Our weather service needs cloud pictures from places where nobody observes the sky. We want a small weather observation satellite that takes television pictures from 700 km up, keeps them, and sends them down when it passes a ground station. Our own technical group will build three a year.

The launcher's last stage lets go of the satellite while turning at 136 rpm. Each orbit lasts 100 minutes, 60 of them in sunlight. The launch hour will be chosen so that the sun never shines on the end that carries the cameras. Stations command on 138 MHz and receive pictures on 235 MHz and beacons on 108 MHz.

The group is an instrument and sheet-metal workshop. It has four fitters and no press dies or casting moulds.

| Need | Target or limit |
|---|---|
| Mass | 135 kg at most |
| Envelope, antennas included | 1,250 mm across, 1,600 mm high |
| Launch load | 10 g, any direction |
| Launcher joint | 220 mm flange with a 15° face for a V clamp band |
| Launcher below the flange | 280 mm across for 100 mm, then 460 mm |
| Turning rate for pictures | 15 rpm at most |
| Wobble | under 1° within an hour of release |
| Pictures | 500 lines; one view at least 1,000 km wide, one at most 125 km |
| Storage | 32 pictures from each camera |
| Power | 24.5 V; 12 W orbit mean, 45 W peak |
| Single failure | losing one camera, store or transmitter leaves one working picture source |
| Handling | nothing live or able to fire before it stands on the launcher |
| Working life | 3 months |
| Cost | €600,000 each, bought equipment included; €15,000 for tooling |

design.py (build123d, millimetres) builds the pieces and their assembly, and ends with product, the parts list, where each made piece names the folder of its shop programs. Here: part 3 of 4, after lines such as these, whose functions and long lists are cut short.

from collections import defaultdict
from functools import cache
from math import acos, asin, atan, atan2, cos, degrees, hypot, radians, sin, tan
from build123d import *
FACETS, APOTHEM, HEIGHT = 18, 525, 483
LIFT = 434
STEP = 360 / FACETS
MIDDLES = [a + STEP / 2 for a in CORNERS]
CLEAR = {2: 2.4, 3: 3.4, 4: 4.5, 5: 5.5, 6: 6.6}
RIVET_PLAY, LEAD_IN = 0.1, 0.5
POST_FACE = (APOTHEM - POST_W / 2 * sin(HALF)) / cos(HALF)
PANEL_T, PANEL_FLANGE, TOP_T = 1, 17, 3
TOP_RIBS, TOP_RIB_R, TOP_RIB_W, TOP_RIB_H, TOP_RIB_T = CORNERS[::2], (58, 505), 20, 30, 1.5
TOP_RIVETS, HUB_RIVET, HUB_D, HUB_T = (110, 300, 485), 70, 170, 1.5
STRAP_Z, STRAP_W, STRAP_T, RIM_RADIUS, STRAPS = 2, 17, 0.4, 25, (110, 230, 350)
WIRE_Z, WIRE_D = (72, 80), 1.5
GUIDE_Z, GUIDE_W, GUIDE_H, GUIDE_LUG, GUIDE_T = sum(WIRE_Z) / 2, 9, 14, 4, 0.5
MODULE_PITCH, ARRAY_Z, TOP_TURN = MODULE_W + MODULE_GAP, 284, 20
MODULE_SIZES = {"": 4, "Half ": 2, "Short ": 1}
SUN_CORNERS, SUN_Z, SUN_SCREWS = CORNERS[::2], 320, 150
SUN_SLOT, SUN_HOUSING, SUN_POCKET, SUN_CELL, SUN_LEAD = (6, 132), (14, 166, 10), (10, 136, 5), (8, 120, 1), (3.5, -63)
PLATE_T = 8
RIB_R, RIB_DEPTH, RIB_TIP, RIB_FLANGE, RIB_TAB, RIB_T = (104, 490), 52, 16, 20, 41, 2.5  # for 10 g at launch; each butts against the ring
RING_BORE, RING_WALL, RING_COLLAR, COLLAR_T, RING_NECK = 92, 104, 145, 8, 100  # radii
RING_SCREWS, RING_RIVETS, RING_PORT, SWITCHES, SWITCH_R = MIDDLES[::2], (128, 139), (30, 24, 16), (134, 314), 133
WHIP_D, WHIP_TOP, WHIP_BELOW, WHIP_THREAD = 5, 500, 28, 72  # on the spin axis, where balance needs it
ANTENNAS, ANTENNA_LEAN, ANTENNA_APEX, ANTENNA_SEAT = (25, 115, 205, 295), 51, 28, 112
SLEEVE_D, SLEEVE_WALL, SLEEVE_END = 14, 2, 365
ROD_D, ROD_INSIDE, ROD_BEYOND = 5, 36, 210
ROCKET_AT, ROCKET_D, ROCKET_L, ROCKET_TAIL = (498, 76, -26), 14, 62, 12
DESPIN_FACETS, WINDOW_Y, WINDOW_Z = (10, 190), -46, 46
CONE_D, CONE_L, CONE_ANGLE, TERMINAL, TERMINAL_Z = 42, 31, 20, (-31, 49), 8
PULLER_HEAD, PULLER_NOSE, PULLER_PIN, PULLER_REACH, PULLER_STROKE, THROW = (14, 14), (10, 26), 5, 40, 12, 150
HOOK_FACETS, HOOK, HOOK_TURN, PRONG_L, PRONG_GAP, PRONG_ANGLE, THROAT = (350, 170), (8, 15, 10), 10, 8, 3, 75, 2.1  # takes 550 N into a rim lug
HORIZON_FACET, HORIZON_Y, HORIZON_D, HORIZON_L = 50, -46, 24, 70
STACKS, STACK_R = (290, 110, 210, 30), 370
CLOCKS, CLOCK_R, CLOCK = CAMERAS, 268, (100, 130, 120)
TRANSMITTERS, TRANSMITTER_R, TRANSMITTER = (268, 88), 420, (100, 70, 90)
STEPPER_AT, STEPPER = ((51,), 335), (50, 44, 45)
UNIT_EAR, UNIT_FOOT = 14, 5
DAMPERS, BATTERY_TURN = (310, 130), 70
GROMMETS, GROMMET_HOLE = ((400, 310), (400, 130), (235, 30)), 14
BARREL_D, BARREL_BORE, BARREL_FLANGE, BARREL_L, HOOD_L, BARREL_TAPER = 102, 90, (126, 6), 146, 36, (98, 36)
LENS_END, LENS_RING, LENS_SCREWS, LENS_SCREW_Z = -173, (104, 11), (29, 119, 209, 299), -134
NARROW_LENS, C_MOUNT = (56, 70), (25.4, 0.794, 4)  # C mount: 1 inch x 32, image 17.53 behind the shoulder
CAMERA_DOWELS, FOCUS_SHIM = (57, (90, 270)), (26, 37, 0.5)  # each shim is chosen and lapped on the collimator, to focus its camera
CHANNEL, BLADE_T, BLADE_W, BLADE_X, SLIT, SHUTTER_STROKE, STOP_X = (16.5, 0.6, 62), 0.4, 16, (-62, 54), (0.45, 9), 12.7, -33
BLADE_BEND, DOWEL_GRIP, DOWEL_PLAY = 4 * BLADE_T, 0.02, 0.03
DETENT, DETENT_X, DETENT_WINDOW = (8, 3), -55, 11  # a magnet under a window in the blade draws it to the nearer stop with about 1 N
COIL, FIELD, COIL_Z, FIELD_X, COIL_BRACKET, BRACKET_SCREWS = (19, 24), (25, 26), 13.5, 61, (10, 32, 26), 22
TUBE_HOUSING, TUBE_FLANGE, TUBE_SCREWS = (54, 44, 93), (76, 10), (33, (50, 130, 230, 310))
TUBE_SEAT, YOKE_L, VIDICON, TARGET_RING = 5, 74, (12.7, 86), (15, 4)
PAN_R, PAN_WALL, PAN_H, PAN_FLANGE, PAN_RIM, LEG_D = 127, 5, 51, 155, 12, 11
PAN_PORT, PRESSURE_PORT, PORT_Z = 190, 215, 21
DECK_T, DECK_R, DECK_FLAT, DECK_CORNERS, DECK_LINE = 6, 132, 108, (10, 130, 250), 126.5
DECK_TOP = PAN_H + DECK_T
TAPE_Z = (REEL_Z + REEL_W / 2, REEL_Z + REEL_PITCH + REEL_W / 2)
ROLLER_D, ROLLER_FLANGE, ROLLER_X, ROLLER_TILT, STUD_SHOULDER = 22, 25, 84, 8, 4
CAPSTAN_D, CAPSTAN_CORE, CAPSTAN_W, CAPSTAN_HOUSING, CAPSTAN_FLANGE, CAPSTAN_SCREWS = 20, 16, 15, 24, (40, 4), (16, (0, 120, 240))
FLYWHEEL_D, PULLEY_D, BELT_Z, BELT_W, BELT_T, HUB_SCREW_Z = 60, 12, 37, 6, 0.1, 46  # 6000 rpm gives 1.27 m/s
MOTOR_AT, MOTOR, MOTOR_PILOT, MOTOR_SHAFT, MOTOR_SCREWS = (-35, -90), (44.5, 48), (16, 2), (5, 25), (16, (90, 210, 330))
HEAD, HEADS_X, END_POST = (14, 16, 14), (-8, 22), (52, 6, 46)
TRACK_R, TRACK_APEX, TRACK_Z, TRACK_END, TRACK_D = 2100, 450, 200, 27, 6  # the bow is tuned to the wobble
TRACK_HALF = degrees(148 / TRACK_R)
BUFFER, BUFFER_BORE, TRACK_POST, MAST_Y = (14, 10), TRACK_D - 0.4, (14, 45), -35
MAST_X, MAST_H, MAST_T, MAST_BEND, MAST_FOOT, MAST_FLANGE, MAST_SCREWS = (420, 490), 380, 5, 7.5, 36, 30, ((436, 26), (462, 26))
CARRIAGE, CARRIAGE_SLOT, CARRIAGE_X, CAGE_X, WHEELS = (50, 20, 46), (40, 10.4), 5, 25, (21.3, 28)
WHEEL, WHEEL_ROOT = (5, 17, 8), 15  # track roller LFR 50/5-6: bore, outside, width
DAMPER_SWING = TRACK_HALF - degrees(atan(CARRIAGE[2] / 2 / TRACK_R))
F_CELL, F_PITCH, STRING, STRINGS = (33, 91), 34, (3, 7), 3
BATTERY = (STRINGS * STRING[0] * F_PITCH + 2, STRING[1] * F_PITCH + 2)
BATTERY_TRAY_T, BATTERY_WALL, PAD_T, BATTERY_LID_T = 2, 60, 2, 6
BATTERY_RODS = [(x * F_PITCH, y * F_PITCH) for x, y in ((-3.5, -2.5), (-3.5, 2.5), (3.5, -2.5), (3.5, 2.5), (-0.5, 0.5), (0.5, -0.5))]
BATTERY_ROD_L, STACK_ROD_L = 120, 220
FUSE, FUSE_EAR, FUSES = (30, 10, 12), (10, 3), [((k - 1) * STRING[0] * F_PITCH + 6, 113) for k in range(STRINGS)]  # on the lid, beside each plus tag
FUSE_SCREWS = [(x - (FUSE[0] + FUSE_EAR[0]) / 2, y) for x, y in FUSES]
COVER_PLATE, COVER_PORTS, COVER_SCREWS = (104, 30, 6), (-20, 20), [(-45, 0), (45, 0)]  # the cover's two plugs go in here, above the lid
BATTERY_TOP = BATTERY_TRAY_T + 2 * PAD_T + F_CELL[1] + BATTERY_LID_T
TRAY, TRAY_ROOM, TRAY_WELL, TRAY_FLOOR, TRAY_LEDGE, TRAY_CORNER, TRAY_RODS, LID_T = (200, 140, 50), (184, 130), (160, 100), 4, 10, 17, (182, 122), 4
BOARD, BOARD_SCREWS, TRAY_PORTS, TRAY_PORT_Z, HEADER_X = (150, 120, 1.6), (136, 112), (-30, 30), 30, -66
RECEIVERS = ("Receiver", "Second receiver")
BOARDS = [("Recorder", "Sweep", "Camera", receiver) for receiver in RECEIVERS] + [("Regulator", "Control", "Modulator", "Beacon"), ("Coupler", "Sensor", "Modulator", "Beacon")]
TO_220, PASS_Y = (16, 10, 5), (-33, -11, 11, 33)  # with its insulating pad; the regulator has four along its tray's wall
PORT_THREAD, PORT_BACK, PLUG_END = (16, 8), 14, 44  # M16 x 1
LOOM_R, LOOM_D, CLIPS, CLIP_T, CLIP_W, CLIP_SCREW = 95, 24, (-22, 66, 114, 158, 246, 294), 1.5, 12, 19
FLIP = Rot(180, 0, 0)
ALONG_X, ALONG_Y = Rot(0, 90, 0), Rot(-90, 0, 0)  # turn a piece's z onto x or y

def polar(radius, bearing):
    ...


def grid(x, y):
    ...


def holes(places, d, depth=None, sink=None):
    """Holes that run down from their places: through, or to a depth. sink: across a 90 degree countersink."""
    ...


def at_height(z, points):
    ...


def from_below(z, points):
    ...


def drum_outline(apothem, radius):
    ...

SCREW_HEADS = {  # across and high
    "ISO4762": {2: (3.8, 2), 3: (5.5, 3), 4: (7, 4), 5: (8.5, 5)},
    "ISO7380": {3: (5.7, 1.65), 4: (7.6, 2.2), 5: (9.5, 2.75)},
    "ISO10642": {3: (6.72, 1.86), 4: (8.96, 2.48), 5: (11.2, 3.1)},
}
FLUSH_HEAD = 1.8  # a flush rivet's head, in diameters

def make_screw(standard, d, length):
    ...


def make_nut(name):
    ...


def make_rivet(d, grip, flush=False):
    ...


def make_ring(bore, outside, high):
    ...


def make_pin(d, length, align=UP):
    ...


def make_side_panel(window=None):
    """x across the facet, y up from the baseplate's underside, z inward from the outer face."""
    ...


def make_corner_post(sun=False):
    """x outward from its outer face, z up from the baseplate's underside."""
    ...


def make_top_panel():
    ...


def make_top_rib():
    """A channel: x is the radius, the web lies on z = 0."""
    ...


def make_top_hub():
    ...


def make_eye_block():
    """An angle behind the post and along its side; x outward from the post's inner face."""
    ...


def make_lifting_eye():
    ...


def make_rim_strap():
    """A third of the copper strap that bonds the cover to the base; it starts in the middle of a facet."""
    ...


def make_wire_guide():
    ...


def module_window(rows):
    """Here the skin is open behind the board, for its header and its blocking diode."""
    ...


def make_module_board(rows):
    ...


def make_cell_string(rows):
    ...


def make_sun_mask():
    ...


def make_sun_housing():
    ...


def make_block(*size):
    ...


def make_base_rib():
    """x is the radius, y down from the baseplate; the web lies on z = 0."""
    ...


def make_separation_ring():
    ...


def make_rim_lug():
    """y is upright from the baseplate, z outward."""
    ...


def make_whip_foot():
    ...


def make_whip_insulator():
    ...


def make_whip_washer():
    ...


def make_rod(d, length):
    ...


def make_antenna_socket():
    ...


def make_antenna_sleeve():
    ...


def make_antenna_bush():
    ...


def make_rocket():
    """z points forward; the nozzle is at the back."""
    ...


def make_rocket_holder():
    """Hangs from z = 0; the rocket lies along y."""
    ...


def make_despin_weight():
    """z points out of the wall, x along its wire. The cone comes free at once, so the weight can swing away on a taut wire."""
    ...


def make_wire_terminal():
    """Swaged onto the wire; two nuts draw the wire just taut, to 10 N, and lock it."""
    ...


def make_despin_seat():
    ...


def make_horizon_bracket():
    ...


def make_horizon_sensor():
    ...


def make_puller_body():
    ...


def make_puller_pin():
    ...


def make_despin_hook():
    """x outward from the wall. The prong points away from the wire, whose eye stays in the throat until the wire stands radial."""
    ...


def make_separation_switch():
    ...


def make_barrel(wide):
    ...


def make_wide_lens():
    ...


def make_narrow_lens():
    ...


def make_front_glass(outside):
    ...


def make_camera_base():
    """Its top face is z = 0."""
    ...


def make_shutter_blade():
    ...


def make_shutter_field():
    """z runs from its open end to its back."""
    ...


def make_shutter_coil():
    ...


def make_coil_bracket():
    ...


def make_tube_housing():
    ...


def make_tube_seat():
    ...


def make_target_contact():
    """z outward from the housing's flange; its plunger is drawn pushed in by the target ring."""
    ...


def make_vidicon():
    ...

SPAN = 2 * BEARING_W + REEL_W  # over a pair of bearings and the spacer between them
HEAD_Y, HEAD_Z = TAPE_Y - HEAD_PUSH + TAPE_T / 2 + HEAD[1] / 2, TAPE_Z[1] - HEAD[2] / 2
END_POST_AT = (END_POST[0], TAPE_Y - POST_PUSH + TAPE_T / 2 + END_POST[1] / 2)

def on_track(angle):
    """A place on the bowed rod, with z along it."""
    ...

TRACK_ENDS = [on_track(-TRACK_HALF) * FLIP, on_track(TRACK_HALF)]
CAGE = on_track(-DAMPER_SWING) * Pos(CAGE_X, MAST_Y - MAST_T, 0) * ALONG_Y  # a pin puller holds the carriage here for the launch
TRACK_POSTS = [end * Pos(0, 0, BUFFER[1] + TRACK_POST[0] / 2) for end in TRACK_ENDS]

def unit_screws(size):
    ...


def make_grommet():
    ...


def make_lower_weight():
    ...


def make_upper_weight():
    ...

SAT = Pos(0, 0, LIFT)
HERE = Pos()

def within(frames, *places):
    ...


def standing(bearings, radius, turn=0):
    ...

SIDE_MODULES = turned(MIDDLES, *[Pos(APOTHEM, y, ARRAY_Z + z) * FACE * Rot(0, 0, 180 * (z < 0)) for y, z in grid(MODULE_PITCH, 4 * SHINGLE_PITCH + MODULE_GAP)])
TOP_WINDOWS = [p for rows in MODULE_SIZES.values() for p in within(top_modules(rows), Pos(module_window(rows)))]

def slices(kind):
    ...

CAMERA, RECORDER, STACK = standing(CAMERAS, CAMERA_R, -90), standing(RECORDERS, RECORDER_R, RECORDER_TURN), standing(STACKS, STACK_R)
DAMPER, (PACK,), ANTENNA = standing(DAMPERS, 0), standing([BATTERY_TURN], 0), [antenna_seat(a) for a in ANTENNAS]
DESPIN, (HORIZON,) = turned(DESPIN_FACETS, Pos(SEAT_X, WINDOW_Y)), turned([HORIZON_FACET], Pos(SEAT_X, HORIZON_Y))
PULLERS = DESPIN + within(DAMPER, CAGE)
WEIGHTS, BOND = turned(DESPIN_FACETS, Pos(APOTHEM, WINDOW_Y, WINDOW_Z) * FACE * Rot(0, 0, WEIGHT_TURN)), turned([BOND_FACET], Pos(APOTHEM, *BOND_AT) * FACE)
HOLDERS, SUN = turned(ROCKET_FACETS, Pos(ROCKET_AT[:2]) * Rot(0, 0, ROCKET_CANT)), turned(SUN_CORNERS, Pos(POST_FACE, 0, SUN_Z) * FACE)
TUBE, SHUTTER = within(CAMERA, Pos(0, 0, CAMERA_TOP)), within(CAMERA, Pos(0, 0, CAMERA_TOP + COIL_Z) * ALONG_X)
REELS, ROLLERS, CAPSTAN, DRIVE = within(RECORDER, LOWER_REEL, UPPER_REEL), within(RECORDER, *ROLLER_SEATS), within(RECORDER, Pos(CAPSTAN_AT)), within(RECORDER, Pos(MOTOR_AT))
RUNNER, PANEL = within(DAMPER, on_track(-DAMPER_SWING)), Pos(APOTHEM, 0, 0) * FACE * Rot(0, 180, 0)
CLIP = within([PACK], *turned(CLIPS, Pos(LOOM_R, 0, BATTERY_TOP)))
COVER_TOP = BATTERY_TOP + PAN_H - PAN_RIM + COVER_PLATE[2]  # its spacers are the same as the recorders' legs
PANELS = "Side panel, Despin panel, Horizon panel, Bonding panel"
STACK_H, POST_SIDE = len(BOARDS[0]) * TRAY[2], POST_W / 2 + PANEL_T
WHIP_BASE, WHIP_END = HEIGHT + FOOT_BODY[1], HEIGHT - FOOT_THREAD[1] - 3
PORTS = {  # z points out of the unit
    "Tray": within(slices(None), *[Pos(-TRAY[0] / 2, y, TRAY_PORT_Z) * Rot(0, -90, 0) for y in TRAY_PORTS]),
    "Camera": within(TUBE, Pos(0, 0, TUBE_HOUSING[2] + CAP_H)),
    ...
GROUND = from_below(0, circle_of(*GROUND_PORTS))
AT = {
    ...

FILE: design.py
    "Drive belt": within(RECORDER, Pos(0, 0, BELT_Z)),
    "Tape": RECORDER,
    "Head block": RECORDER,
    "Record head": within(RECORDER, Pos(HEADS_X[0], HEAD_Y, HEAD_Z)),
    "Erase head": within(RECORDER, Pos(HEADS_X[1], HEAD_Y, HEAD_Z)),
    "Head screw": within(RECORDER, *from_below(PAN_H, [(x, HEAD_Y) for x in HEADS_X])),
    "Tape end post": within(RECORDER, Pos(*END_POST_AT, DECK_TOP)),

    "Damper mast": within(DAMPER, Pos(0, MAST_Y, 0) * Rot(90, 0, 0)),
    "Mast screw": within(DAMPER, *[Pos(x, MAST_Y - y, MAST_T) for x, y in MAST_SCREWS]),
    "Damper track": DAMPER,
    "Damper buffer": within(DAMPER, *TRACK_ENDS),
    "Track post": within(DAMPER, *[Pos(0, MAST_Y) * on_track(k * TRACK_HALF) * Pos(0, 0, k * (BUFFER[1] + TRACK_POST[0] / 2)) * ALONG_Y * Rot(0, 0, 90) for k in (-1, 1)]),
    "Track post screw": within(DAMPER, *[Pos(p.position.X, MAST_Y - MAST_T, p.position.Z) * Rot(90, 0, 0) for p in TRACK_POSTS]),
    "Track screw": within(DAMPER, *[Pos(p.position.X, TRACK_D / 2 + 6, p.position.Z) * ALONG_Y for p in TRACK_POSTS]),
    "Damper carriage": RUNNER,
    "Damper wheel": within(RUNNER, *[Pos(x, 0, z) * ALONG_Y for x, z in grid(*WHEELS)]),
    "Wheel washer": within(RUNNER, *[Pos(x, y, z) * ALONG_Y for x, z in grid(*WHEELS) for y in (-WHEEL[2] / 2 - 1, WHEEL[2] / 2)]),
    "Wheel pin": within(RUNNER, *[Pos(x, -CARRIAGE[1] / 2, z) * ALONG_Y for x, z in grid(*WHEELS)]),

    "Battery pad": within([PACK], Pos(0, 0, BATTERY_TRAY_T), Pos(0, 0, BATTERY_TOP - BATTERY_LID_T - PAD_T)),
    "Battery string": within([PACK], *[Pos((k - 1) * STRING[0] * F_PITCH, 0, BATTERY_TRAY_T + PAD_T) for k in range(STRINGS)]),
    "Battery rod": within([PACK], *at_height(BATTERY_ROD_L - PLATE_T, BATTERY_RODS)),
    "Battery nut": within([PACK], *at_height(BATTERY_TOP, BATTERY_RODS)),
    "Battery fuse": within([PACK], *at_height(BATTERY_TOP, FUSES)),
    "Fuse screw": within([PACK], *at_height(BATTERY_TOP + FUSE_EAR[1], FUSE_SCREWS)),
    "Plate spacer": within([PACK], *at_height(BATTERY_TOP, COVER_SCREWS)),
    "Connector plate": within([PACK], Pos(0, 0, COVER_TOP - COVER_PLATE[2])),
    "Plate screw": within([PACK], *at_height(COVER_TOP, COVER_SCREWS)),
    "Loom clip": CLIP,
    "Clip screw": within(CLIP, Pos(-CLIP_SCREW, 0, 2 * CLIP_T)),
    "Electronics tray": slices(None),
    **{f"{kind} board": within(slices(kind), Pos(0, 0, TRAY_LEDGE)) for kinds in BOARDS for kind in kinds},
    "Pass transistor": within(slices("Regulator"), *[Pos(TRAY_ROOM[0] / 2, y, TRAY_PORT_Z) * Rot(0, -90, 0) for y in PASS_Y]),
    "Board screw": within(slices(None), *at_height(TRAY_LEDGE + BOARD[2], grid(*BOARD_SCREWS))),
    "Tray lid": within(STACK, Pos(0, 0, STACK_H)),
    "Stack rod": within(STACK, *at_height(STACK_ROD_L - PLATE_T, grid(*TRAY_RODS))),
    "Stack nut": within(STACK, *at_height(STACK_H + LID_T, grid(*TRAY_RODS))),
    "Clock": standing(CLOCKS, CLOCK_R),
    "Transmitter": standing(TRANSMITTERS, TRANSMITTER_R),
    "Stepping switch": standing(*STEPPER_AT),
    "Unit screw": [p for at, size in (((CLOCKS, CLOCK_R), CLOCK), ((TRANSMITTERS, TRANSMITTER_R), TRANSMITTER), (STEPPER_AT, STEPPER))
                   for p in within(standing(*at), *at_height(UNIT_FOOT, unit_screws(size)))],
    **{f"{unit} connector": places for unit, places in PORTS.items()},
    "Plug": [p for places in PORTS.values() for p in places],
    "Ground connector": GROUND,
    "Flight plug": GROUND[:1],
    "Arming plug": GROUND[1:],
}


def spots(*names):
    return [(p.position.X, p.position.Y) for name in names for p in AT[name]]


@cache
def make_baseplate():
    with BuildPart() as plate:
        with BuildSketch():
            add(drum_outline(APOTHEM, RIM_RADIUS))
            for d, names in (
                (BARREL_D + 0.6, ["Camera base"]), (GROMMET_HOLE, ["Grommet"]), (PULLER_NOSE[0], ["Despin seat"]),
                (PORT_THREAD[0], ["Ground connector"]), (4 - DOWEL_GRIP, ["Camera dowel"]),
                (CLEAR[4], ["Lug screw", "Post screw", "Holder screw", "Seat screw"]),
                (5, ["Camera screw", "Recorder bolt", "Mast screw", "Battery rod", "Stack rod", "Unit screw", "Balance screw"]),
            ):
                with Locations(*spots(*names)):
                    Circle(d / 2, mode=Mode.SUBTRACT)
        extrude(amount=PLATE_T)
        holes(at_height(PLATE_T, spots("Rib rivet")), 4 + RIVET_PLAY, sink=4 * FLUSH_HEAD)
        holes(at_height(PLATE_T, spots("Ring screw")), CLEAR[5], sink=SCREW_HEADS["ISO10642"][5][0])
    return plate.part


# ======== Harness
def point(place, *offset):
    return (place * Pos(*offset)).position if offset else place.position


def world(p):
    return [round(v, 2) for v in Vector(p) + Vector(0, 0, LIFT)]


def way(place, direction):
    return [round(v, 6) + 0.0 for v in point(place, *direction) - place.position]


def cable(d, points, finish="#e8e2d0 plastic", end_on="frame"):
    """Straight runs between the points, with each corner rounded."""
    points = [p for k, p in enumerate(map(Vector, points)) if k == 0 or (p - Vector(points[k - 1])).length > 0.5]
    runs = [b - a for a, b in zip(points, points[1:])]
    through = [(points[0], runs[0])]
    for k, (before, after) in enumerate(zip(runs, runs[1:])):
        room = min(before.length * (0.49 if k else 0.9), after.length * (0.49 if k < len(runs) - 2 else 0.9))
        cut = min(4 * d * tan(radians(before.get_angle(after) / 2)), room)
        if cut > 0.1:
            through += [(points[k + 1] - before.normalized() * cut, before), (points[k + 1] + after.normalized() * cut, after)]
    through.append((points[-1], runs[-1]))
    bodies = ["frame"] * (len(through) - 1) + [end_on]
    return {"d": d, "finish": finish, "through": [[body, world(p), [round(v, 4) for v in run.normalized()]] for body, (p, run) in zip(bodies, through)]}


LOOM_Z = PLATE_T + BATTERY_TOP + CLIP_T + LOOM_D / 2
LANE_Z = LOOM_Z + 22
LOOM_SLOTS = [polar(r, a) for r, n in ((0, 1), (3.2, 6), (6.4, 12), (9.6, 18)) for a in range(0, 360, 360 // n)]
CONTACTS = defaultdict(lambda: iter(LOOM_SLOTS[:7]))  # a plug's tail, or a grommet, takes seven leads side by side
LACED = defaultdict(set)  # the degrees of the ring over which each slot is filled


def bearing_of(p):
    return degrees(atan2(p.Y, p.X))


def lane(p):
    return Vector(p.X, p.Y, LANE_Z)


def entry(lead):
    """The bearing at which a lead joins the ring: its own, unless a clip stands there."""
    bearing = bearing_of(lead[-1])
    for clip in CLIP:
        off = (bearing - bearing_of(clip.position) + 180) % 360 - 180
        if abs(off) < 9:
            return bearing - off + (9 if off > 0 else -9)
    return bearing


def loom(start, end):
    """Round the ring on the battery, the shorter way, in the first slot that is free there."""
    first = entry(start)
    turn = (entry(end) - first + 180) % 360 - 180
    if abs(turn) <= 20 and min(hypot(lead[-1].X, lead[-1].Y) for lead in (start, end)) > LOOM_R:
        return start + end[::-1]
    span = {round(first + turn * k / 180) % 360 for k in range(181)}
    out, up = next(slot for slot in LOOM_SLOTS if not LACED[slot] & span)
    LACED[out, up] |= span
    steps = max(round(abs(turn) / 15), 1)
    return start + [Vector(*polar(LOOM_R + out, first + turn * k / steps), LOOM_Z + up) for k in range(steps + 1)] + end[::-1]


def contact(port, z):
    """The next free place for a lead, so far along a port's axis."""
    return port * Pos(*next(CONTACTS[(*world(port.position), z)]), z)


def tray_lead(tray, side):
    """From one of a tray's two plugs up to the lane; the lowest tray's leads rise furthest out."""
    tail = contact(tray * Pos(-TRAY[0] / 2, TRAY_PORTS[side], TRAY_PORT_Z) * Rot(0, -90, 0), PLUG_END)
    up = tail.position.Z - tray.position.Z - TRAY_PORT_Z
    rise = point(tail, 0, 0, (27 if tray.position.Z < TRAY[2] else 17) - up)
    return [tail.position, rise] + ([lane(rise)] if rise.Z < LANE_Z - 20 else [])


def upright_lead(start, clear):
    """Straight up by so much, or to the lane, and over to the ring."""
    above = Vector(start.X, start.Y, max(start.Z + clear, LANE_Z))
    return [start, above, Vector(*polar(180, bearing_of(above)), above.Z)]


def top_lead(port):
    return upright_lead(contact(port, PLUG_END).position, 22)


def ground_lead(k):
    """From the cups of the flight plug's socket, or of the arming plug's."""
    return upright_lead(contact(GROUND[k], -PORT_BACK).position, 22)


def cover_lead(k):
    """From the cups under one of the cover's two sockets out to the ring."""
    cups = contact(PORTS["Cover"][k], -PORT_BACK)
    return [cups.position, point(cups, 0, 0, -14), point(cups, 0, (2 * k - 1) * 45, -14)]


def recorder_lead(k):
    port = PORTS["Recorder"][k]
    return [point(port, 0, 0, PLUG_END), point(port, 0, 0, PLUG_END + 18), lane(point(port, 0, 0, PLUG_END + 18))]


def floor_lead(bearing, radius):
    """From a place low over the baseplate, between the units, in to the lane."""
    low = PLATE_T + 18
    return [Vector(*polar(radius, bearing), low), Vector(*polar(215, bearing), low), Vector(*polar(215, bearing), LANE_Z)]


def hatch(k):
    """Up through one of the two outer grommets."""
    radius, bearing = GROMMETS[k]
    beside = contact(Pos(polar(radius, bearing)), 0).position - Vector(polar(radius, bearing))
    return [p + beside for p in [Vector(*polar(radius, bearing), ROCKET_AT[2])] + floor_lead(bearing, radius)]


def switch_lead(k, side):
    """From one of a separation switch's two tags to the grommet on its side."""
    tag = point(AT["Separation switch"][1 - k], 2 * side, 0, COLLAR_T + 6)
    return [tag, Vector(tag.X, tag.Y, ROCKET_AT[2])] + hatch(k)


def rocket_lead(k):
    rocket = HOLDERS[k] * Pos(0, ROCKET_TAIL, ROCKET_AT[2])
    return [rocket.position, point(rocket, 0, 12, 0), point(rocket, -40, 12, 0)]


def wall_lead(start, radius):
    return [start, Vector(*polar(radius, bearing_of(start)), start.Z)]


def service_loop(d, lead, z, k, finish="#e8e2d0 plastic"):
    """A lead from the cover ends in three quarters of a turn, so that the cover lifts 400 before its two plugs are pulled."""
    first, tail = bearing_of(lead[-1]), contact(PORTS["Cover"][k], PLUG_END).position
    return cable(d, lead + [Vector(*polar(140, first + a), z) for a in range(30, 300, 30)] + [Vector(tail.X, tail.Y, z), tail], finish)


def array_leads():
    """From header to header behind the modules: one chain round the wall, and one under each half of the top."""
    def row_by_row(window):
        spot = window.position.rotate(Axis.Z, -TOP_TURN)
        row = int(spot.Y // MODULE_PITCH)
        return row, spot.X * (-1) ** row

    def pigtail(window, side, deep):
        return [point(window, 2 * side, 0, 0), point(window, 2 * side, 0, -deep)]

    wall = [SIDE_MODULES[4 * n + k] * Pos(module_window(4)) for n in range(FACETS) for k in (0, 1, 3, 2)]
    top, leads = sorted(TOP_WINDOWS, key=row_by_row), []
    for chain, deep, z in ((wall, 30, ARRAY_Z - 15), (top[:len(top) // 2], 45, ARRAY_Z + 15), (top[:len(top) // 2 - 1:-1], 45, ARRAY_Z + 30)):
        leads += [cable(2, pigtail(a, 1, deep) + pigtail(b, -1, deep)[::-1]) for a, b in zip(chain, chain[1:])]
        last = pigtail(chain[-1], 1, deep)
        leads.append(service_loop(3, last + [Vector(*polar(170, bearing_of(last[0])), z)], z, 0))
    nearby = min(wall, key=lambda window: (window.position - BOND[0].position).length)  # the skin is tied to the array's return
    return leads + [cable(2, [point(BOND[0], 0, 0, -8), point(BOND[0], 0, 0, -24), point(nearby, 0, 5, -24), point(nearby, 0, 5, 0)])]


def despin_wire(k):
    """From its eye on the hook, against the spin, nearly once round the band to its weight's terminal."""
    first, r, points = HOOK_FACETS[k], POST_FACE + GUIDE_T + WIRE_D / 2, []
    for n in range(FACETS - 1):
        corner, z = Rot(0, 0, first - STEP / 2 - n * STEP), WIRE_Z[n >= FACETS / 2]
        points += [point(corner, r, y, z) for y in (GUIDE_W / 2, -GUIDE_W / 2)]
    leg = [(-30, WIRE_D / 2), (-10, HOOK[2] / 2 + 2.5), (HOOK[1] - HOOK[0] + 2.2, HOOK[2] / 2 + 2.5)]
    eye = [point(AT["Despin hook"][k], 1.5, y, side * z) for side in (1, -1) for y, z in leg[::side]]
    return cable(WIRE_D, [*eye, *points, point(WEIGHTS[k], TERMINAL[1], 0, TERMINAL_Z)], "stainless steel", f"weight {k + 1}")

def inner_leads():
    """Inside trays, cameras and recorders: from each connector's solder cups to what it serves."""
    leads = []
    for tray in slices(None):
        leads += [[point(tray, x, y, z) for x, z in ((PORT_BACK - TRAY[0] / 2, TRAY_PORT_Z), (HEADER_X, TRAY_PORT_Z), (HEADER_X, TRAY_LEDGE + BOARD[2]))] for y in TRAY_PORTS]
    (tray,) = slices("Regulator")
    leads += [[point(tray, x, y, z) for x, z in ((-HEADER_X, TRAY_LEDGE + BOARD[2]), (-HEADER_X, TRAY_PORT_Z), (TRAY_ROOM[0] / 2 - TO_220[2], TRAY_PORT_Z))] for y in PASS_Y]
    for port, socket, tube in zip(PORTS["Camera"], AT["Tube socket"], TUBE):
        leads.append([point(port, 0, 0, -PORT_BACK), point(socket, 0, 0, 8)])
        leads.append([point(port, 3, 0, -PORT_BACK), point(port, 3, 0, -PORT_BACK - 8), point(socket, 11.5, 0, 12), point(tube, 11.5, 0, TUBE_SEAT + YOKE_L)])
    for unit, port, sensor in zip(RECORDER, PORTS["Recorder"], AT["Pressure sensor"]):
        cups, high = [point(port, 0, 0, -PORT_BACK), point(port, 0, 0, -PORT_BACK - 42)], DECK_TOP + MOTOR[1] / 2
        up = [(*polar(DECK_FLAT + 7, PAN_PORT + 12), z) for z in (PORT_Z + 14, high)]
        leads.append([cups[0], point(port, 0, 0, -PORT_BACK - 14)] + [point(unit, *p) for p in (*up, (MOTOR_AT[0] - 45, MOTOR_AT[1], high), (MOTOR_AT[0] - MOTOR[0] / 2, MOTOR_AT[1], high))])
        gap = polar(DECK_FLAT + 7, DECK_CORNERS[0] + 62)
        for x, y in ((HEADS_X[0], HEAD_Y + HEAD[1] / 2), (HEADS_X[1], HEAD_Y + HEAD[1] / 2), (END_POST_AT[0], END_POST_AT[1] + END_POST[1] / 2)):
            path = ((-40, 10, PORT_Z - 8), (*gap, PORT_Z - 8), (*gap, TAPE_Z[1]), (x, gap[1] + 3, TAPE_Z[1]), (x, y, TAPE_Z[1]))
            leads.append(cups + [point(unit, *p) for p in path])
        leads.append([cups[0], point(port, 0, 0, -PORT_BACK - 34), point(sensor, 0, 0, 42), point(sensor, 0, 0, 20)])
    return [cable(2, lead) for lead in leads]


def harness():
    """Supplies are looped on from unit to unit, so that no cup takes more than two wires. The comments name each lead's cores."""
    def plugs(tray):
        return lambda side: tray_lead(tray, side)

    power, control, coupler, sensor = (plugs(*slices(kind)) for kind in ("Regulator", "Control", "Coupler", "Sensor"))
    stepper, outside, coax = PORTS["Stepper"][0], [], []
    runs = [(cover_lead(0), ground_lead(0)), (ground_lead(0), power(0)), (ground_lead(0), power(0))]  # the array; on from the flight plug, array and strings
    runs += [(power(1), control(0)), (power(1), sensor(0)), (sensor(0), coupler(0)), (cover_lead(0), sensor(1))]  # bus; bus; bus and level; sun cells
    firing = [(power(1), switch_lead(0, -1)), (switch_lead(0, 1), switch_lead(1, -1)), (switch_lead(1, 1), control(0))]
    firing += [(control(0), ground_lead(1)), (ground_lead(1), top_lead(stepper)), (top_lead(stepper), power(1))]  # the pulse, through the arming plug, and its return
    for string, fuse in zip(AT["Battery string"], AT["Battery fuse"]):
        minus, plus = (string * Pos(k * F_PITCH, k * (BATTERY[1] / 2 + 7), F_CELL[1] - 2) for k in (-1, 1))
        inlet, outlet, bend = point(fuse, FUSE[0] / 2, 0, 9), fuse * Pos(-FUSE[0] / 2, 0, 9), point(plus, 0, 12, 0)
        outside.append(cable(3, [plus.position, bend, Vector(bend.X, bend.Y, inlet.Z), point(fuse, FUSE[0] / 2 + 13, 0, 9), inlet]))
        runs.append(([outlet.position, point(outlet, -14, 0, 0), lane(point(outlet, -14, 0, 0))], ground_lead(0)))
        runs.append(([minus.position, point(minus, 0, -12, 0), lane(point(minus, 0, -12, 0))], power(0)))
    for k in (0, 1):
        recorder, sweep, camera, modulator, beacon = (plugs(slices(kind)[k]) for kind in ("Recorder", "Sweep", "Camera", "Modulator", "Beacon"))
        receiver, clock, (supply, output) = plugs(*slices(RECEIVERS[k])), PORTS["Clock"][k], PORTS["Transmitter"][2 * k:2 * k + 2]
        field, target = AT["Shutter field"][k] * Pos(-FIELD[0] / 2, 0, FIELD[1] / 2), AT["Target contact"][k] * Pos(0, 0, 8)
        runs += [
            (power(1), receiver(0)),  # bus
            (receiver(0), top_lead(clock)),  # bus, set
            (receiver(0), control(1)),  # direct, rewind, spin
            (receiver(0), modulator(0)),  # direct, rewind
            (top_lead(clock), control(1)),  # direct, free, clock, step
            (top_lead(clock), camera(0)),  # open, shut
            (top_lead(clock), sweep(0)),  # start
            (top_lead(clock), recorder(0)),  # go
            (control(0), recorder(0)),  # chain supply
            (recorder(0), modulator(0)),  # chain supply, record, play, rewind
            (modulator(0), camera(0)),  # chain supply, video, sync
            (camera(0), sweep(0)),  # chain supply, sync
            (modulator(1), top_lead(supply)),  # radio supply, send
            (recorder(0), sensor(0)),  # pressure
            (sensor(0), beacon(0)),  # bus, data
            (recorder(1), recorder_lead(k)),  # motor, heads, end post, pressure sensor
            (sweep(1), top_lead(PORTS["Camera"][k])),  # yoke, cathode, grids
            (camera(1), top_lead(PORTS["Camera"][k])),  # heater
            (camera(1), upright_lead(field.position, 167)),  # shutter coil
        ]
        coax += [(top_lead(output), coupler(0)), (beacon(1), coupler(0)), (cover_lead(1), receiver(1)), (camera(1), [target.position] + upright_lead(point(target, 0, 0, 14), 180))]
        rockets = [rocket_lead(n) for n in range(5 - 5 * k, 10 - 5 * k)]
        puller, cage = AT["Pin puller"][k] * Pos(-PULLER_HEAD[0] / 2 - 1, 0, -PULLER_HEAD[1] / 2), PULLERS[2 + k] * Pos(0, 0, -PULLER_HEAD[1])
        round_mast = [point(DAMPER[k], MAST_X[1] + 10, y, CAGE.position.Z) for y in (MAST_Y - 32, 10)]
        firing += [([cage.position, point(cage, 0, 0, -13)] + round_mast + floor_lead(DAMPERS[k] + 1.2, MAST_X[1] + 10), top_lead(stepper)), (rockets[0] + hatch(k), top_lead(stepper))]
        outside += [cable(3, a + b[::-1], "black rubber") for a, b in zip(rockets, rockets[1:])]  # it drops a pair of cores at each igniter
        outside.append(cable(2, rockets[4] + [point(puller, -30, 0, -19), point(puller, -14, 0, 0), puller.position], "black rubber"))
    suns = [wall_lead(point(p, 0, SUN_LEAD[1], -SUN_POCKET[2]), APOTHEM - 45) for p in AT["Sun housing"]]
    outside += [cable(2, a + [Vector(*polar(APOTHEM - 30, corner + STEP), a[0].Z)] + b[::-1]) for corner, a, b in zip(SUN_CORNERS, suns, suns[1:])]
    outside.append(service_loop(3, wall_lead(suns[1][0], 170), suns[1][0].Z, 0))
    outside.append(service_loop(2.5, [Vector(0, 0, HEIGHT - WHIP_BELOW), Vector(0, 0, ARRAY_Z + 100), Vector(70, 0, ARRAY_Z + 60)], ARRAY_Z + 45, 1, "black rubber"))
    eye = AT["Horizon sensor"][0] * Pos(0, 0, -HORIZON_L)
    runs.append(([eye.position, point(eye, 0, 0, -20), point(eye, -200, 0, -20), Vector(*polar(170, bearing_of(eye.position)), WINDOW_Z + 200)], sensor(1)))
    radius, bearing = GROMMETS[2]
    down = coupler(1)[:2] + [Vector(*polar(r, bearing), z) for r, z in ((radius - 32, PLATE_T + TRAY_PORT_Z), (radius, PLATE_T + TRAY_PORT_Z), (radius, -RING_PORT[1]), (RING_BORE - 22, -RING_PORT[1]))]
    outside += [cable(2.5, down + [point(rod, 0, 0, -35), rod.position], "black rubber") for rod in AT["Antenna rod"]]
    laced = [(3, pair, "#e8e2d0 plastic") for pair in runs] + [(2.5, pair, "black rubber") for pair in coax] + [(3, pair, "#b03020 plastic") for pair in firing]
    return outside + [cable(d, loom(*pair), finish) for d, pair, finish in laced]


# ======== Words for the product's lists
def made(material, finish, folder, **more):
    return {"folder": folder, "material": material, "finish": finish, **more}


def bought(name, material, finish, grams, **more):
    return {"bought": name, "material": material, "finish": finish, "grams": grams, **more}


def stainless(name):
    return {"bought": name, "finish": "stainless steel"}


def thread(male, d, pitch, start, end, at=(0, 0)):
    return {"male": male, "d": d, "pitch": pitch, "from": [*at, start], "to": [*at, end]}


def port_thread(z, x=0):
    return thread(False, PORT_THREAD[0], 1, z, z - PORT_THREAD[1] - 2, (x, 0))


CONNECTOR = bought("sealed circular connector M16 x 1, 12 contacts, 5 A", "brass", "nickel", 22, threads=[thread(True, 16, 1, 0, -PORT_THREAD[1]), thread(True, 16, 1, 3, 13)])
LINK_PLUG = bought("keyed circular shorting plug M16 x 1, 12 contacts, 5 A", "brass", "nickel", 18, threads=[thread(False, 16, 1, 4, 13)])


def numbered(name, k=0, of=1):
    """The names and places of a piece's copies in share k: one unit's, where there are several alike."""
    copies = [(f"{name}-{n + 1}", p) for n, p in enumerate(AT.get(name, [HERE]))]
    return copies[k * len(copies) // of:(k + 1) * len(copies) // of]


def ids(names, k=0, of=1):
    return [copy for name in names.split(", ") for copy, _ in numbered(name, k, of)]


def nearest(place, names):
    return min((copy for name in names.split(", ") for copy in numbered(name)), key=lambda copy: (copy[1].position - place.position).length)[0]


def joined(name, other, how):
    """Each copy of a piece with the nearest copy of the other."""
    return [[copy, nearest(place, other), how] for copy, place in numbered(name)]


def put(name, direction=(0, 0, 1), travel=40, k=0, of=1, also=None):
    """Steps for a piece's copies, from a direction in their own frames; those that come the same way go together."""
    steps = {}
    for copy, place in numbered(name, k, of):
        steps.setdefault(tuple(way(place, direction)), []).extend([copy] + ([copy.replace(name, also)] if also else []))
    return [{"put": copies, "from": list(come), "travel": travel} for come, copies in steps.items()]


def group(name, steps, come, travel):
    return [{"group": name, "steps": steps}, {"put": ["@" + name], "from": list(come), "travel": travel}]


def bearings(kind, direction, k, of):
    return [step for n in (1, 0) for step in put(f"{kind} outer ring", direction, 30, 2 * k + n, 2 * of, also=f"{kind} inner ring")]


X, Z, BACK, UNDER = (1, 0, 0), (0, 0, 1), (-1, 0, 0), (0, 0, -1)


def recorder_steps(k):
    def one(name, direction=Z, travel=40, **more):
        return put(name, direction, travel, k, 2, **more)

    capstan = one("Capstan housing")
    capstan += put("Capstan outer ring", UNDER, 30, 2 * k, 4, also="Capstan inner ring") + one("Outer spacer", UNDER) + one("Capstan spacer", UNDER)
    capstan += put("Capstan outer ring", UNDER, 30, 2 * k + 1, 4, also="Capstan inner ring")
    deck = one("Recorder deck") + one("Reel post") + one("Post nut") + group(f"capstan bearings {k + 1}", capstan, Z, 40) + one("Capstan screw")
    deck += one("Capstan", travel=70) + one("Capstan tyre") + one("Flywheel", UNDER) + one("Capstan washer") + one("Capstan nut") + one("Flywheel screw", travel=10)
    deck += one("Motor stator", also="Motor rotor") + one("Motor screw") + one("Motor pulley", UNDER) + one("Pulley screw", travel=10)
    deck += [{"put": ids("Drive belt", k, 2), "in_place": "wound"}] + one("Guide block") + one("Block screw") + one("Roller stud")
    for n in (2 * k, 2 * k + 1):
        deck += group(f"roller {n + 1}", put("Tape roller", k=n, of=4) + bearings("Roller", UNDER, n, 4), way(ROLLERS[n], Z), 30)
    deck += one("Roller washer") + one("Roller nut")
    lower, upper = (put("Reel", k=n, of=4) + bearings("Reel", UNDER, n, 4) for n in (2 * k, 2 * k + 1))
    deck += group(f"lower reel {k + 1}", lower + one("Spring pillar") + one("Spring drum") + one("Pillar screw"), Z, 50) + one("Reel spacer")
    deck += group(f"upper reel {k + 1}", upper, Z, 30) + one("Reel washer") + one("Reel nut")
    deck += [{"put": [copy], "in_place": "wound"} for copy in ids("Tension spring", k, 2)]
    deck += one("Head block") + one("Record head") + one("Erase head") + one("Head screw", travel=60) + one("Tape end post")
    deck += [{"put": ids("Tape", k, 2), "in_place": "wound"}]
    steps = one("Recorder pan") + one("Recorder connector") + one("Pressure sensor") + group(f"tape deck {k + 1}", deck, Z, 60) + one("Deck screw")
    steps += one("Recorder seal") + one("Recorder dome", UNDER, 100) + one("Clamp ring", travel=100) + one("Dome screw")
    return one("Recorder leg") + group(f"recorder {k + 1}", steps, Z, 200) + one("Recorder bolt", travel=70)


def camera_steps(k):
    def one(name, direction=Z, travel=40, **more):
        return put(name, direction, travel, k, 2, **more)

    kind = ("Wide", "Narrow")[k]
    drive = one("Shutter field", also="Shutter coil") + one("Coil bracket", X) + one("Field screw") + one("Shutter blade", BACK) + one("Blade screw", travel=10)
    head = one("Camera base") + one("Shutter stop") + one("Housing dowel") + one("Shutter magnet") + group(f"shutter {k + 1}", drive, Z, 40) + one("Bracket screw") + one("Tube housing") + one("Housing screw")
    head += one("Tube seat", travel=110) + one("Vidicon", travel=110) + one("Yoke", travel=110) + one("Yoke screw", travel=10) + one("Target contact")
    head += one("Yoke ring") + one("Tube socket") + one("Tube cap") + one("Cap screw", travel=12) + one("Camera connector")
    steps = one("Camera dowel") + put(f"{kind} barrel", travel=170) + group(f"camera {k + 1}", head, Z, 60) + one("Camera screw")
    lens = put(f"{kind} lens", also=f"{kind} front glass") + one("Focus shim")
    return steps + group(f"lens {k + 1}", lens, UNDER, 200) + put("Lens screw", travel=10) * (k == 0)


def damper_steps(k):
    def one(name, direction=Z, travel=40):
        return put(name, direction, travel, k, 2)

    def wheels(n):
        return put("Damper wheel", BACK, 50, n, 4) + put("Wheel washer", BACK, 50, n, 4) + put("Wheel pin", Z, 25, n, 4)

    runner = one("Damper carriage") + wheels(2 * k + 1)
    track = one("Damper track") + one("Damper buffer") + put("Track post", X, 40, 2 * k, 4) + put("Track post", BACK, 40, 2 * k + 1, 4) + one("Track screw", travel=10)
    track += group(f"carriage {k + 1}", runner, way(RUNNER[k], X), 40) + wheels(2 * k)
    cage = put("Pin puller", UNDER, 50, 2 + k, 4, also="Puller pin")
    return group(f"damper {k + 1}", track + one("Damper mast") + one("Track post screw") + cage, Z, 200) + one("Mast screw")


def stack_steps(k):
    steps, trays = put("Stack rod", k=k, of=4), len(AT["Electronics tray"])
    for n, kind in enumerate(BOARDS[k], len(BOARDS[k]) * k):
        board = nearest(AT["Electronics tray"][n], f"{kind} board")
        tray = put("Electronics tray", k=n, of=trays) + [{"put": [board], "from": Z, "travel": 50}] + put("Board screw", Z, 50, n, trays) + put("Tray connector", k=n, of=trays)
        tray += put("Pass transistor", travel=10) * (kind == "Regulator")
        steps += group(f"tray {n + 1}", tray, Z, STACK_ROD_L)
    return steps + put("Tray lid", k=k, of=4) + put("Stack nut", k=k, of=4)


def cover_steps():
    panels = {nearest(Rot(0, 0, a) * PANEL, PANELS): a for a in MIDDLES}
    steps = []
    for panel, a in panels.items():
        post = nearest(Pos(polar(POST_FACE, a - STEP / 2)), "Corner post, Sensor post")
        steps += [{"put": [copy], "from": Z, "travel": HEIGHT} for copy in (post, panel)]
    steps += put("Post rivet", travel=20) + put("Eye block", BACK) + put("Eye block screw", travel=25) + put("Upper weight") + put("Upper weight screw") + put("Bonding screw") + put("Bonding nut")
    for n in range(len(SUN)):
        steps += group(f"sun sensor {n + 1}", put("Sun housing", k=n, of=9) + put("Sun lead bush", UNDER, 10, n, 9) + put("Sun cell", k=n, of=9), way(SUN[n], UNDER), 30)
    steps += put("Sun mask") + put("Mask screw") + put("Sun screw")
    top = put("Top panel") + put("Top rib", (0, -1, 0)) + put("Top rivet") + put("Top hub", UNDER) + put("Hub rivet")
    top += put("Whip foot") + put("Whip foot nut", UNDER)
    steps += group("top", top, Z, 60) + put("Top screw") + put("Lifting eye")
    for kind in ("module board", "cell string"):
        steps += [step for size in MODULE_SIZES for step in put((size + kind).capitalize(), travel=20)]
    steps += put("Whip insulator") + group("whip", put("Whip rod") + put("Whip rod nut", UNDER, 80, 0, 2), Z, 90) + put("Whip washer", UNDER) + put("Whip rod nut", k=1, of=2)
    build, lower = group("cover", steps, Z, 420)
    return [build] + plug_steps()[-len(COVER_PORTS):] + [lower] + put("Post screw") + put("Band screw") + put("Despin hook", X) + put("Hook screw")


def plug_steps():
    """From the lowest up, each plug comes down in front of its connector and is pushed home."""
    return [{"put": [copy], "path": [[round(28 * v, 3) for v in way(place, Z)], [0, 0, 200]]} for copy, place in numbered("Plug")]


def assembly_order():
    """Every screw and stud goes in with locking compound. Every unit is dead until the flight plug goes in, and the igniters until the arming plug does, on the launcher.
    The battery's leads are live as far as the flight plug's socket, unless its strings are discharged and shorted."""
    steps = put("Baseplate") + put("Base rib", (0, 1, 0)) + put("Rib rivet") + put("Separation ring", UNDER) + put("Ring screw") + put("Collar rivet")
    steps += put("Separation switch", UNDER) + put("Rim lug", (0, 1, 0)) + put("Lug screw") + put("Grommet") + put("Ring lead bush", UNDER) + put("Ground connector")
    steps += put("Despin seat") + put("Horizon bracket") + put("Seat screw") + put("Horizon sensor", UNDER, 70) + put("Horizon screw")
    steps += put("Rocket holder", UNDER) + put("Holder screw") + put("Battery tray") + put("Battery rod", travel=70)
    steps += put("Battery pad", Z, 130, 0, 2) + put("Battery string", travel=130) + put("Battery pad", Z, 40, 1, 2) + put("Battery lid") + put("Battery nut")
    steps += put("Battery fuse") + put("Fuse screw") + put("Plate spacer") + put("Connector plate") + put("Plate screw", travel=60) + put("Cover connector")
    for k in (0, 1):
        steps += recorder_steps(k) + camera_steps(k) + damper_steps(k)
    steps += [step for k in range(len(STACKS)) for step in stack_steps(k)]
    steps += put("Clock") + put("Transmitter") + put("Stepping switch") + put("Unit screw") + put("Clock connector") + put("Transmitter connector") + put("Stepper connector")
    steps += plug_steps()[:-len(COVER_PORTS)] + put("Loom clip") + put("Clip screw") + put("Balance weight") + put("Balance screw") + cover_steps()
    steps += [step for n in range(len(STRAPS)) for step in put("Rim strap", (*polar(1, 180 / len(STRAPS)), 0), 40, n, len(STRAPS))]
    steps += put("Wire guide") + put("Guide screw") + put("Antenna socket")
    for n, seat in enumerate(ANTENNA):
        antenna = put("Antenna sleeve", k=n, of=4) + put("Antenna bush", k=n, of=4) + put("Antenna rod", Z, 420, n, 4)
        steps += group(f"antenna {n + 1}", antenna, way(seat, Z), 80)
    for k, place in enumerate(WEIGHTS):
        steps += group(f"despin weight {k + 1}", put("Despin weight", k=k, of=2) + put("Wire terminal", Z, 90, k, 2) + put("Terminal nut", Z, 30, k, 2), way(place, Z), 50)
    steps += put("Pin puller", UNDER, 50, 0, 2, also="Puller pin") + put("Spin rocket", UNDER, 25) + put("Rocket screw", travel=10)
    return steps + put("Flight plug") + put("Arming plug")


def damper_at(share):
    return round(2 * DAMPER_SWING * share, 3)


def mechanisms():
    """Bodies, joints, couples, stops and drives of each of the two sets."""
    bodies, joints, couples, stops, drives = {"frame": ["Baseplate-1"]}, [], [], [], []
    for k, n in ((0, 1), (1, 2)):
        def joint(name, kind, place, axis, copies, **more):
            bodies[f"{name} {n}"] = copies
            joints.append({"name": f"{name} {n}", "type": kind, "on": "frame", "moves": f"{name} {n}", "at": world(place.position), "axis": way(place, axis), **more})

        joint("capstan", "hinge", CAPSTAN[k] * Pos(0, 0, DECK_TOP + SPAN / 2), Z, ids("Capstan, Capstan tyre, Flywheel, Flywheel screw, Capstan washer, Capstan nut, Capstan spacer, Capstan inner ring", k, 2))
        joint("motor", "hinge", AT["Motor rotor"][k], Z, ids("Motor rotor, Motor pulley, Pulley screw", k, 2))
        joint("lower reel", "hinge", REELS[2 * k], Z, ids("Reel, Reel outer ring", 2 * k, 4) + ids("Spring pillar, Spring drum, Tension spring, Pillar screw", k, 2))
        joint("upper reel", "hinge", REELS[2 * k + 1], UNDER, ids("Reel, Reel outer ring", 2 * k + 1, 4))
        joint("first roller", "hinge", ROLLERS[2 * k], Z, ids("Tape roller, Roller outer ring", 2 * k, 4))
        joint("second roller", "hinge", ROLLERS[2 * k + 1], Z, ids("Tape roller, Roller outer ring", 2 * k + 1, 4))
        joint("shutter", "slide", SHUTTER[k] * Pos(0, 0, FIELD_X), UNDER, ids("Shutter blade, Shutter coil, Blade screw", k, 2), range=[0, SHUTTER_STROKE])
        joint("cage", "slide", PULLERS[2 + k] * Pos(0, 0, PULLER_NOSE[1]), UNDER, [f"Puller pin-{n + 2}"], range=[0, PULLER_STROKE])
        # The carriage rolls along its bowed rod
        joint("damper", "hinge", DAMPER[k] * Pos(TRACK_APEX - TRACK_R, 0, TRACK_Z), (0, -1, 0), ids("Damper carriage, Damper wheel, Wheel washer, Wheel pin", k, 2),
              range=[0, damper_at(1)], after={f"cage {n}": PULLER_STROKE}, slack=True, holds_by="load")
        joint("catch", "slide", DESPIN[k] * Pos(0, 0, PULLER_NOSE[1]), UNDER, [f"Puller pin-{n}"], range=[0, PULLER_STROKE])
        joint("weight", "slide", WEIGHTS[k], Z, ids("Despin weight, Wire terminal, Terminal nut", k, 2), range=[0, THROW], after={f"catch {n}": PULLER_STROKE}, comes_out=True, holds_by="load")
        couples.append({"follows": f"motor {n}", "drive": f"capstan {n}", "between": [f"Motor pulley-{n}", f"Flywheel-{n}"], "belt": f"Drive belt-{n}"})
        for name, copy in (("lower reel", f"Reel-{2 * n - 1}"), ("upper reel", f"Reel-{2 * n}")):
            couples.append({"follows": f"{name} {n}", "drive": f"capstan {n}", "between": [copy, f"Capstan tyre-{n}"], "belt": f"Tape-{n}"})
        stops += [{"joint": f"shutter {n}", "at": at, "between": [f"Shutter blade-{n}", f"Shutter stop-{n}"]} for at in (0, SHUTTER_STROKE)]
        stops += [{"joint": f"damper {n}", "at": at, "between": [f"Damper carriage-{n}", f"Damper buffer-{2 * k + end}"]} for end, at in ((1, 0), (2, damper_at(1)))]
        stops.append({"joint": f"weight {n}", "at": 0, "between": [f"Despin weight-{n}", f"Despin seat-{n}"]})
        drives.append({"joint": f"capstan {n}", "by": [f"Motor stator-{n}", f"Motor rotor-{n}"], "rated": 0.038, "peak": 0.05, "speed": 7250})
        drives.append({"joint": f"shutter {n}", "by": [f"Shutter field-{n}", f"Shutter coil-{n}"], "rated": 3, "peak": 4.3, "speed": 1000})  # on its 12 V rail
        for name, copy in (("catch", n), ("cage", n + 2)):
            stops += [{"joint": f"{name} {n}", "at": at, "between": [f"Puller pin-{copy}", f"Pin puller-{copy}"]} for at in (0, PULLER_STROKE)]
            drives.append({"joint": f"{name} {n}", "by": [f"Pin puller-{copy}", f"Puller pin-{copy}"], "rated": 400, "peak": 400, "speed": 2000})
    return {"bodies": bodies, "joints": joints, "couples": couples, "stops": stops, "drives": drives}


def all_joins():
    joins = joined("Sun cell", "Sun housing", "glue") + joined("Sun lead bush", "Sun housing", "glue")
    joins += joined("Rim strap", "Baseplate", "glue") + joined("Grommet", "Baseplate", "snap")
    for size in MODULE_SIZES:
        board, string = ((size + kind).capitalize() for kind in ("module board", "cell string"))
        for copy, place in numbered(board):
            skin = "Top panel-1" if place.position.Z > HEIGHT - 1 else nearest(place, PANELS)
            joins.append([copy, skin, "glue"])
            joins += [[copy.replace(board, string), copy, how] for how in ("glue", "solder")]  # every shingle is bedded in silicone, and the two end tabs are soldered
    joins += joined("Ring lead bush", "Separation ring", "glue") + joined("Shutter magnet", "Camera base", "glue")
    joins += joined("Recorder connector", "Recorder pan", "glue") + joined("Pressure sensor", "Recorder pan", "glue")  # epoxy seals their threads
    joins += joined("Antenna sleeve", "Antenna socket", "glue") + joined("Capstan tyre", "Capstan", "glue")
    joins += [[copy, nearest(*slices("Regulator"), "Electronics tray"), "glue"] for copy in ids("Pass transistor")]
    joins += joined("Tube socket", "Vidicon", "press")  # its contacts grip the tube's pins
    for n in range(len(ANTENNAS)):
        joins += [[bush, f"Antenna {other}-{n + 1}", "glue"] for bush in ids("Antenna bush", n, 4) for other in ("sleeve", "rod")]
    joins += [[buffer, f"Damper track-{k + 1}", "press"] for k in (0, 1) for buffer in ids("Damper buffer", k, 2)]
    joins += [[spring, drum, "press"] for spring, drum in zip(ids("Tension spring"), ids("Spring drum"))]  # the coil, 16 across when free, grips its drum by its own spring
    joins += joined("Shutter stop", "Camera base", "press") + joined("Housing dowel", "Camera base", "press") + joined("Camera dowel", "Baseplate", "press")
    joins += joined("Wheel pin", "Damper carriage", "press")
    return joins + joined("Reel outer ring", "Reel", "glue") + joined("Roller outer ring", "Tape roller", "glue")


def both(**moves):
    return {f"{name} {n}": value for name, value in moves.items() for n in (1, 2)}


def tape_run(turns):
    """The capstans turn, and the tape takes the idle rollers along."""
    idle = round(360 * turns * CAPSTAN_D / ROLLER_D)
    return both(capstan=360 * turns, **{"first roller": idle, "second roller": idle})


if __name__ == "__main__":
    assembly = Compound(children=[
        SAT * make_baseplate(),  # Baseplate-1
        *[SAT * p * make_base_rib() for p in AT["Base rib"]],  # Base rib
        *[SAT * p * make_rivet(4, PLATE_T + RIB_T, True) for p in AT["Rib rivet"]],  # Rib rivet
        SAT * make_separation_ring(),  # Separation ring-1
        *[SAT * p * make_screw("ISO10642", 5, 16) for p in AT["Ring screw"]],  # Ring screw
        *[SAT * p * make_rivet(4, COLLAR_T + RIB_T) for p in AT["Collar rivet"]],  # Collar rivet
        *[SAT * p * make_separation_switch() for p in AT["Separation switch"]],  # Separation switch
        *[SAT * p * make_rim_lug() for p in AT["Rim lug"]],  # Rim lug
        *[SAT * p * make_screw("ISO4762", 4, 16) for p in AT["Lug screw"]],  # Lug screw
        *[SAT * p * make_grommet() for p in AT["Grommet"]],  # Grommet
        *[SAT * p * make_lower_weight() for p in AT["Balance weight"]],  # Balance weight
        *[SAT * p * make_screw("ISO4762", 5, 60) for p in AT["Balance screw"]],  # Balance screw
        *[SAT * p * make_side_panel() for p in AT["Side panel"]],  # Side panel
        *[SAT * p * make_side_panel("despin") for p in AT["Despin panel"]],  # Despin panel
        *[SAT * p * make_side_panel("horizon") for p in AT["Horizon panel"]],  # Horizon panel
        *[SAT * p * make_side_panel("bonding") for p in AT["Bonding panel"]],  # Bonding panel
        *[SAT * p * make_screw("ISO7380", 4, 8) for p in AT["Bonding screw"]],  # Bonding screw
        *[SAT * p * make_nut("ISO4032 M4") for p in AT["Bonding nut"]],  # Bonding nut
        *[SAT * p * make_corner_post() for p in AT["Corner post"]],  # Corner post
        *[SAT * p * make_corner_post(True) for p in AT["Sensor post"]],  # Sensor post
        *[SAT * p * make_rivet(4, 2 * POST_SIDE) for p in AT["Post rivet"]],  # Post rivet
        *[SAT * p * make_eye_block() for p in AT["Eye block"]],  # Eye block
        *[SAT * p * make_screw("ISO4762", 4, 16) for p in AT["Eye block screw"]],  # Eye block screw
        *[SAT * p * make_upper_weight() for p in AT["Upper weight"]],  # Upper weight
        *[SAT * p * make_screw("ISO4762", 4, 30) for p in AT["Upper weight screw"]],  # Upper weight screw
        *[SAT * p * make_lifting_eye() for p in AT["Lifting eye"]],  # Lifting eye
        SAT * Pos(0, 0, HEIGHT) * make_top_panel(),  # Top panel-1
        *[SAT * p * make_top_rib() for p in AT["Top rib"]],  # Top rib
        SAT * Pos(0, 0, HEIGHT - TOP_T - TOP_RIB_H) * make_top_hub(),  # Top hub-1
        *[SAT * p * make_rivet(3, TOP_T + TOP_RIB_T, True) for p in AT["Top rivet"]],  # Top rivet
        *[SAT * p * make_rivet(3, HUB_T + TOP_RIB_T) for p in AT["Hub rivet"]],  # Hub rivet
        *[SAT * p * make_screw("ISO10642", 3, 10) for p in AT["Top screw"]],  # Top screw
        *[SAT * p * make_screw("ISO4762", 4, 16) for p in AT["Post screw"]],  # Post screw
        *[SAT * p * make_screw("ISO7380", 5, 10) for p in AT["Band screw"]],  # Band screw
        *[SAT * p * make_ring(RING_PORT[2] - 4, RING_PORT[2] - 0.05, 10) for p in AT["Ring lead bush"]],  # Ring lead bush
        *[SAT * p * make_rim_strap() for p in AT["Rim strap"]],  # Rim strap
        *[SAT * p * make_wire_guide() for p in AT["Wire guide"]],  # Wire guide
        *[SAT * p * make_screw("ISO7380", 3, 6) for p in AT["Guide screw"]],  # Guide screw
        *[SAT * p * make_module_board(4) for p in AT["Module board"]],  # Module board
        *[SAT * p * make_cell_string(4) for p in AT["Cell string"]],  # Cell string
        *[SAT * p * make_module_board(2) for p in AT["Half module board"]],  # Half module board
        *[SAT * p * make_cell_string(2) for p in AT["Half cell string"]],  # Half cell string
        *[SAT * p * make_module_board(1) for p in AT["Short module board"]],  # Short module board
        *[SAT * p * make_cell_string(1) for p in AT["Short cell string"]],  # Short cell string
        *[SAT * p * make_sun_mask() for p in AT["Sun mask"]],  # Sun mask
        *[SAT * p * make_sun_housing() for p in AT["Sun housing"]],  # Sun housing
        *[SAT * p * make_block(*SUN_CELL) for p in AT["Sun cell"]],  # Sun cell
        *[SAT * p * make_ring(2.2, SUN_LEAD[0] - 0.05, SUN_HOUSING[2] - SUN_POCKET[2]) for p in AT["Sun lead bush"]],  # Sun lead bush
        *[SAT * p * make_screw("ISO7380", 3, 30) for p in AT["Sun screw"]],  # Sun screw
        *[SAT * p * make_screw("ISO4762", 2, 5) for p in AT["Mask screw"]],  # Mask screw
        SAT * Pos(0, 0, HEIGHT) * make_whip_foot(),  # Whip foot-1
        SAT * Pos(0, 0, HEIGHT - TOP_T) * FLIP * make_nut("ISO4035 M16x1.5"),  # Whip foot nut-1
        SAT * Pos(0, 0, WHIP_BASE) * make_whip_insulator(),  # Whip insulator-1
        SAT * Pos(0, 0, WHIP_END) * make_whip_washer(),  # Whip washer-1
        SAT * Pos(0, 0, HEIGHT - WHIP_BELOW) * make_rod(WHIP_D, WHIP_TOP + WHIP_BELOW),  # Whip rod-1
        *[SAT * p * make_nut("ISO7040 M5") for p in AT["Whip rod nut"]],  # Whip rod nut
        *[SAT * p * make_antenna_socket() for p in AT["Antenna socket"]],  # Antenna socket
        *[SAT * p * make_antenna_sleeve() for p in AT["Antenna sleeve"]],  # Antenna sleeve
        *[SAT * p * make_antenna_bush() for p in AT["Antenna bush"]],  # Antenna bush
        *[SAT * p * make_rod(ROD_D, ROD_INSIDE + SLEEVE_END + ROD_BEYOND) for p in AT["Antenna rod"]],  # Antenna rod
        *[SAT * p * make_rocket_holder() for p in AT["Rocket holder"]],  # Rocket holder
        *[SAT * p * make_screw("ISO4762", 4, 16) for p in AT["Holder screw"]],  # Holder screw
        *[SAT * p * make_rocket() for p in AT["Spin rocket"]],  # Spin rocket
        *[SAT * p * make_screw("ISO7380", 4, 5) for p in AT["Rocket screw"]],  # Rocket screw
        *[SAT * p * make_despin_seat() for p in AT["Despin seat"]],  # Despin seat
        *[SAT * p * make_screw("ISO4762", 4, 16) for p in AT["Seat screw"]],  # Seat screw
        *[SAT * p * make_despin_weight() for p in AT["Despin weight"]],  # Despin weight
        *[SAT * p * make_wire_terminal() for p in AT["Wire terminal"]],  # Wire terminal
        *[SAT * p * make_nut("ISO4032 M4") for p in AT["Terminal nut"]],  # Terminal nut
        *[SAT * p * make_puller_body() for p in AT["Pin puller"]],  # Pin puller
        *[SAT * p * make_puller_pin() for p in AT["Puller pin"]],  # Puller pin
        *[SAT * p * make_despin_hook() for p in AT["Despin hook"]],  # Despin hook
        *[SAT * p * make_screw("ISO7380", 5, 16) for p in AT["Hook screw"]],  # Hook screw
        *[SAT * p * make_horizon_bracket() for p in AT["Horizon bracket"]],  # Horizon bracket
        *[SAT * p * make_horizon_sensor() for p in AT["Horizon sensor"]],  # Horizon sensor
        *[SAT * p * make_screw("ISO4762", 4, 16) for p in AT["Horizon screw"]],  # Horizon screw
        *[SAT * p * make_barrel(True) for p in AT["Wide barrel"]],  # Wide barrel
        *[SAT * p * make_barrel(False) for p in AT["Narrow barrel"]],  # Narrow barrel
        *[SAT * p * make_wide_lens() for p in AT["Wide lens"]],  # Wide lens
        *[SAT * p * make_front_glass(LENS_RING[0]) for p in AT["Wide front glass"]],  # Wide front glass
        *[SAT * p * make_narrow_lens() for p in AT["Narrow lens"]],  # Narrow lens
        *[SAT * p * make_front_glass(NARROW_LENS[0]) for p in AT["Narrow front glass"]],  # Narrow front glass
        *[SAT * p * make_screw("ISO7380", 4, 6) for p in AT["Lens screw"]],  # Lens screw
        *[SAT * p * make_ring(*FOCUS_SHIM) for p in AT["Focus shim"]],  # Focus shim
        *[SAT * p * make_pin(4, 24) for p in AT["Camera dowel"]],  # Camera dowel
        *[SAT * p * make_camera_base() for p in AT["Camera base"]],  # Camera base
        *[SAT * p * make_screw("ISO4762", 5, 30) for p in AT["Camera screw"]],  # Camera screw
        *[SAT * p * make_pin(3, 14) for p in AT["Shutter stop"]],  # Shutter stop
        *[SAT * p * make_pin(3, 14) for p in AT["Housing dowel"]],  # Housing dowel
        *[SAT * p * make_rod(*DETENT) for p in AT["Shutter magnet"]],  # Shutter magnet
        *[SAT * p * make_shutter_blade() for p in AT["Shutter blade"]],  # Shutter blade
        *[SAT * p * make_shutter_coil() for p in AT["Shutter coil"]],  # Shutter coil
        *[SAT * p * make_screw("ISO7380", 3, 6) for p in AT["Blade screw"]],  # Blade screw
        *[SAT * p * make_shutter_field() for p in AT["Shutter field"]],  # Shutter field
        *[SAT * p * make_screw("ISO4762", 3, 16) for p in AT["Field screw"]],  # Field screw
        *[SAT * p * make_coil_bracket() for p in AT["Coil bracket"]],  # Coil bracket
        *[SAT * p * make_screw("ISO4762", 3, 20) for p in AT["Bracket screw"]],  # Bracket screw
        *[SAT * p * make_tube_housing() for p in AT["Tube housing"]],  # Tube housing
        *[SAT * p * make_screw("ISO4762", 3, 16) for p in AT["Housing screw"]],  # Housing screw
        *[SAT * p * make_tube_seat() for p in AT["Tube seat"]],  # Tube seat
        *[SAT * p * make_vidicon() for p in AT["Vidicon"]],  # Vidicon
        *[SAT * p * make_ring(VIDICON[0] + 0.3, TUBE_HOUSING[1] - 0.2, YOKE_L) for p in AT["Yoke"]],  # Yoke
        *[SAT * p * make_screw("ISO4026", 4, 6) for p in AT["Yoke screw"]],  # Yoke screw
        *[SAT * p * make_target_contact() for p in AT["Target contact"]],  # Target contact
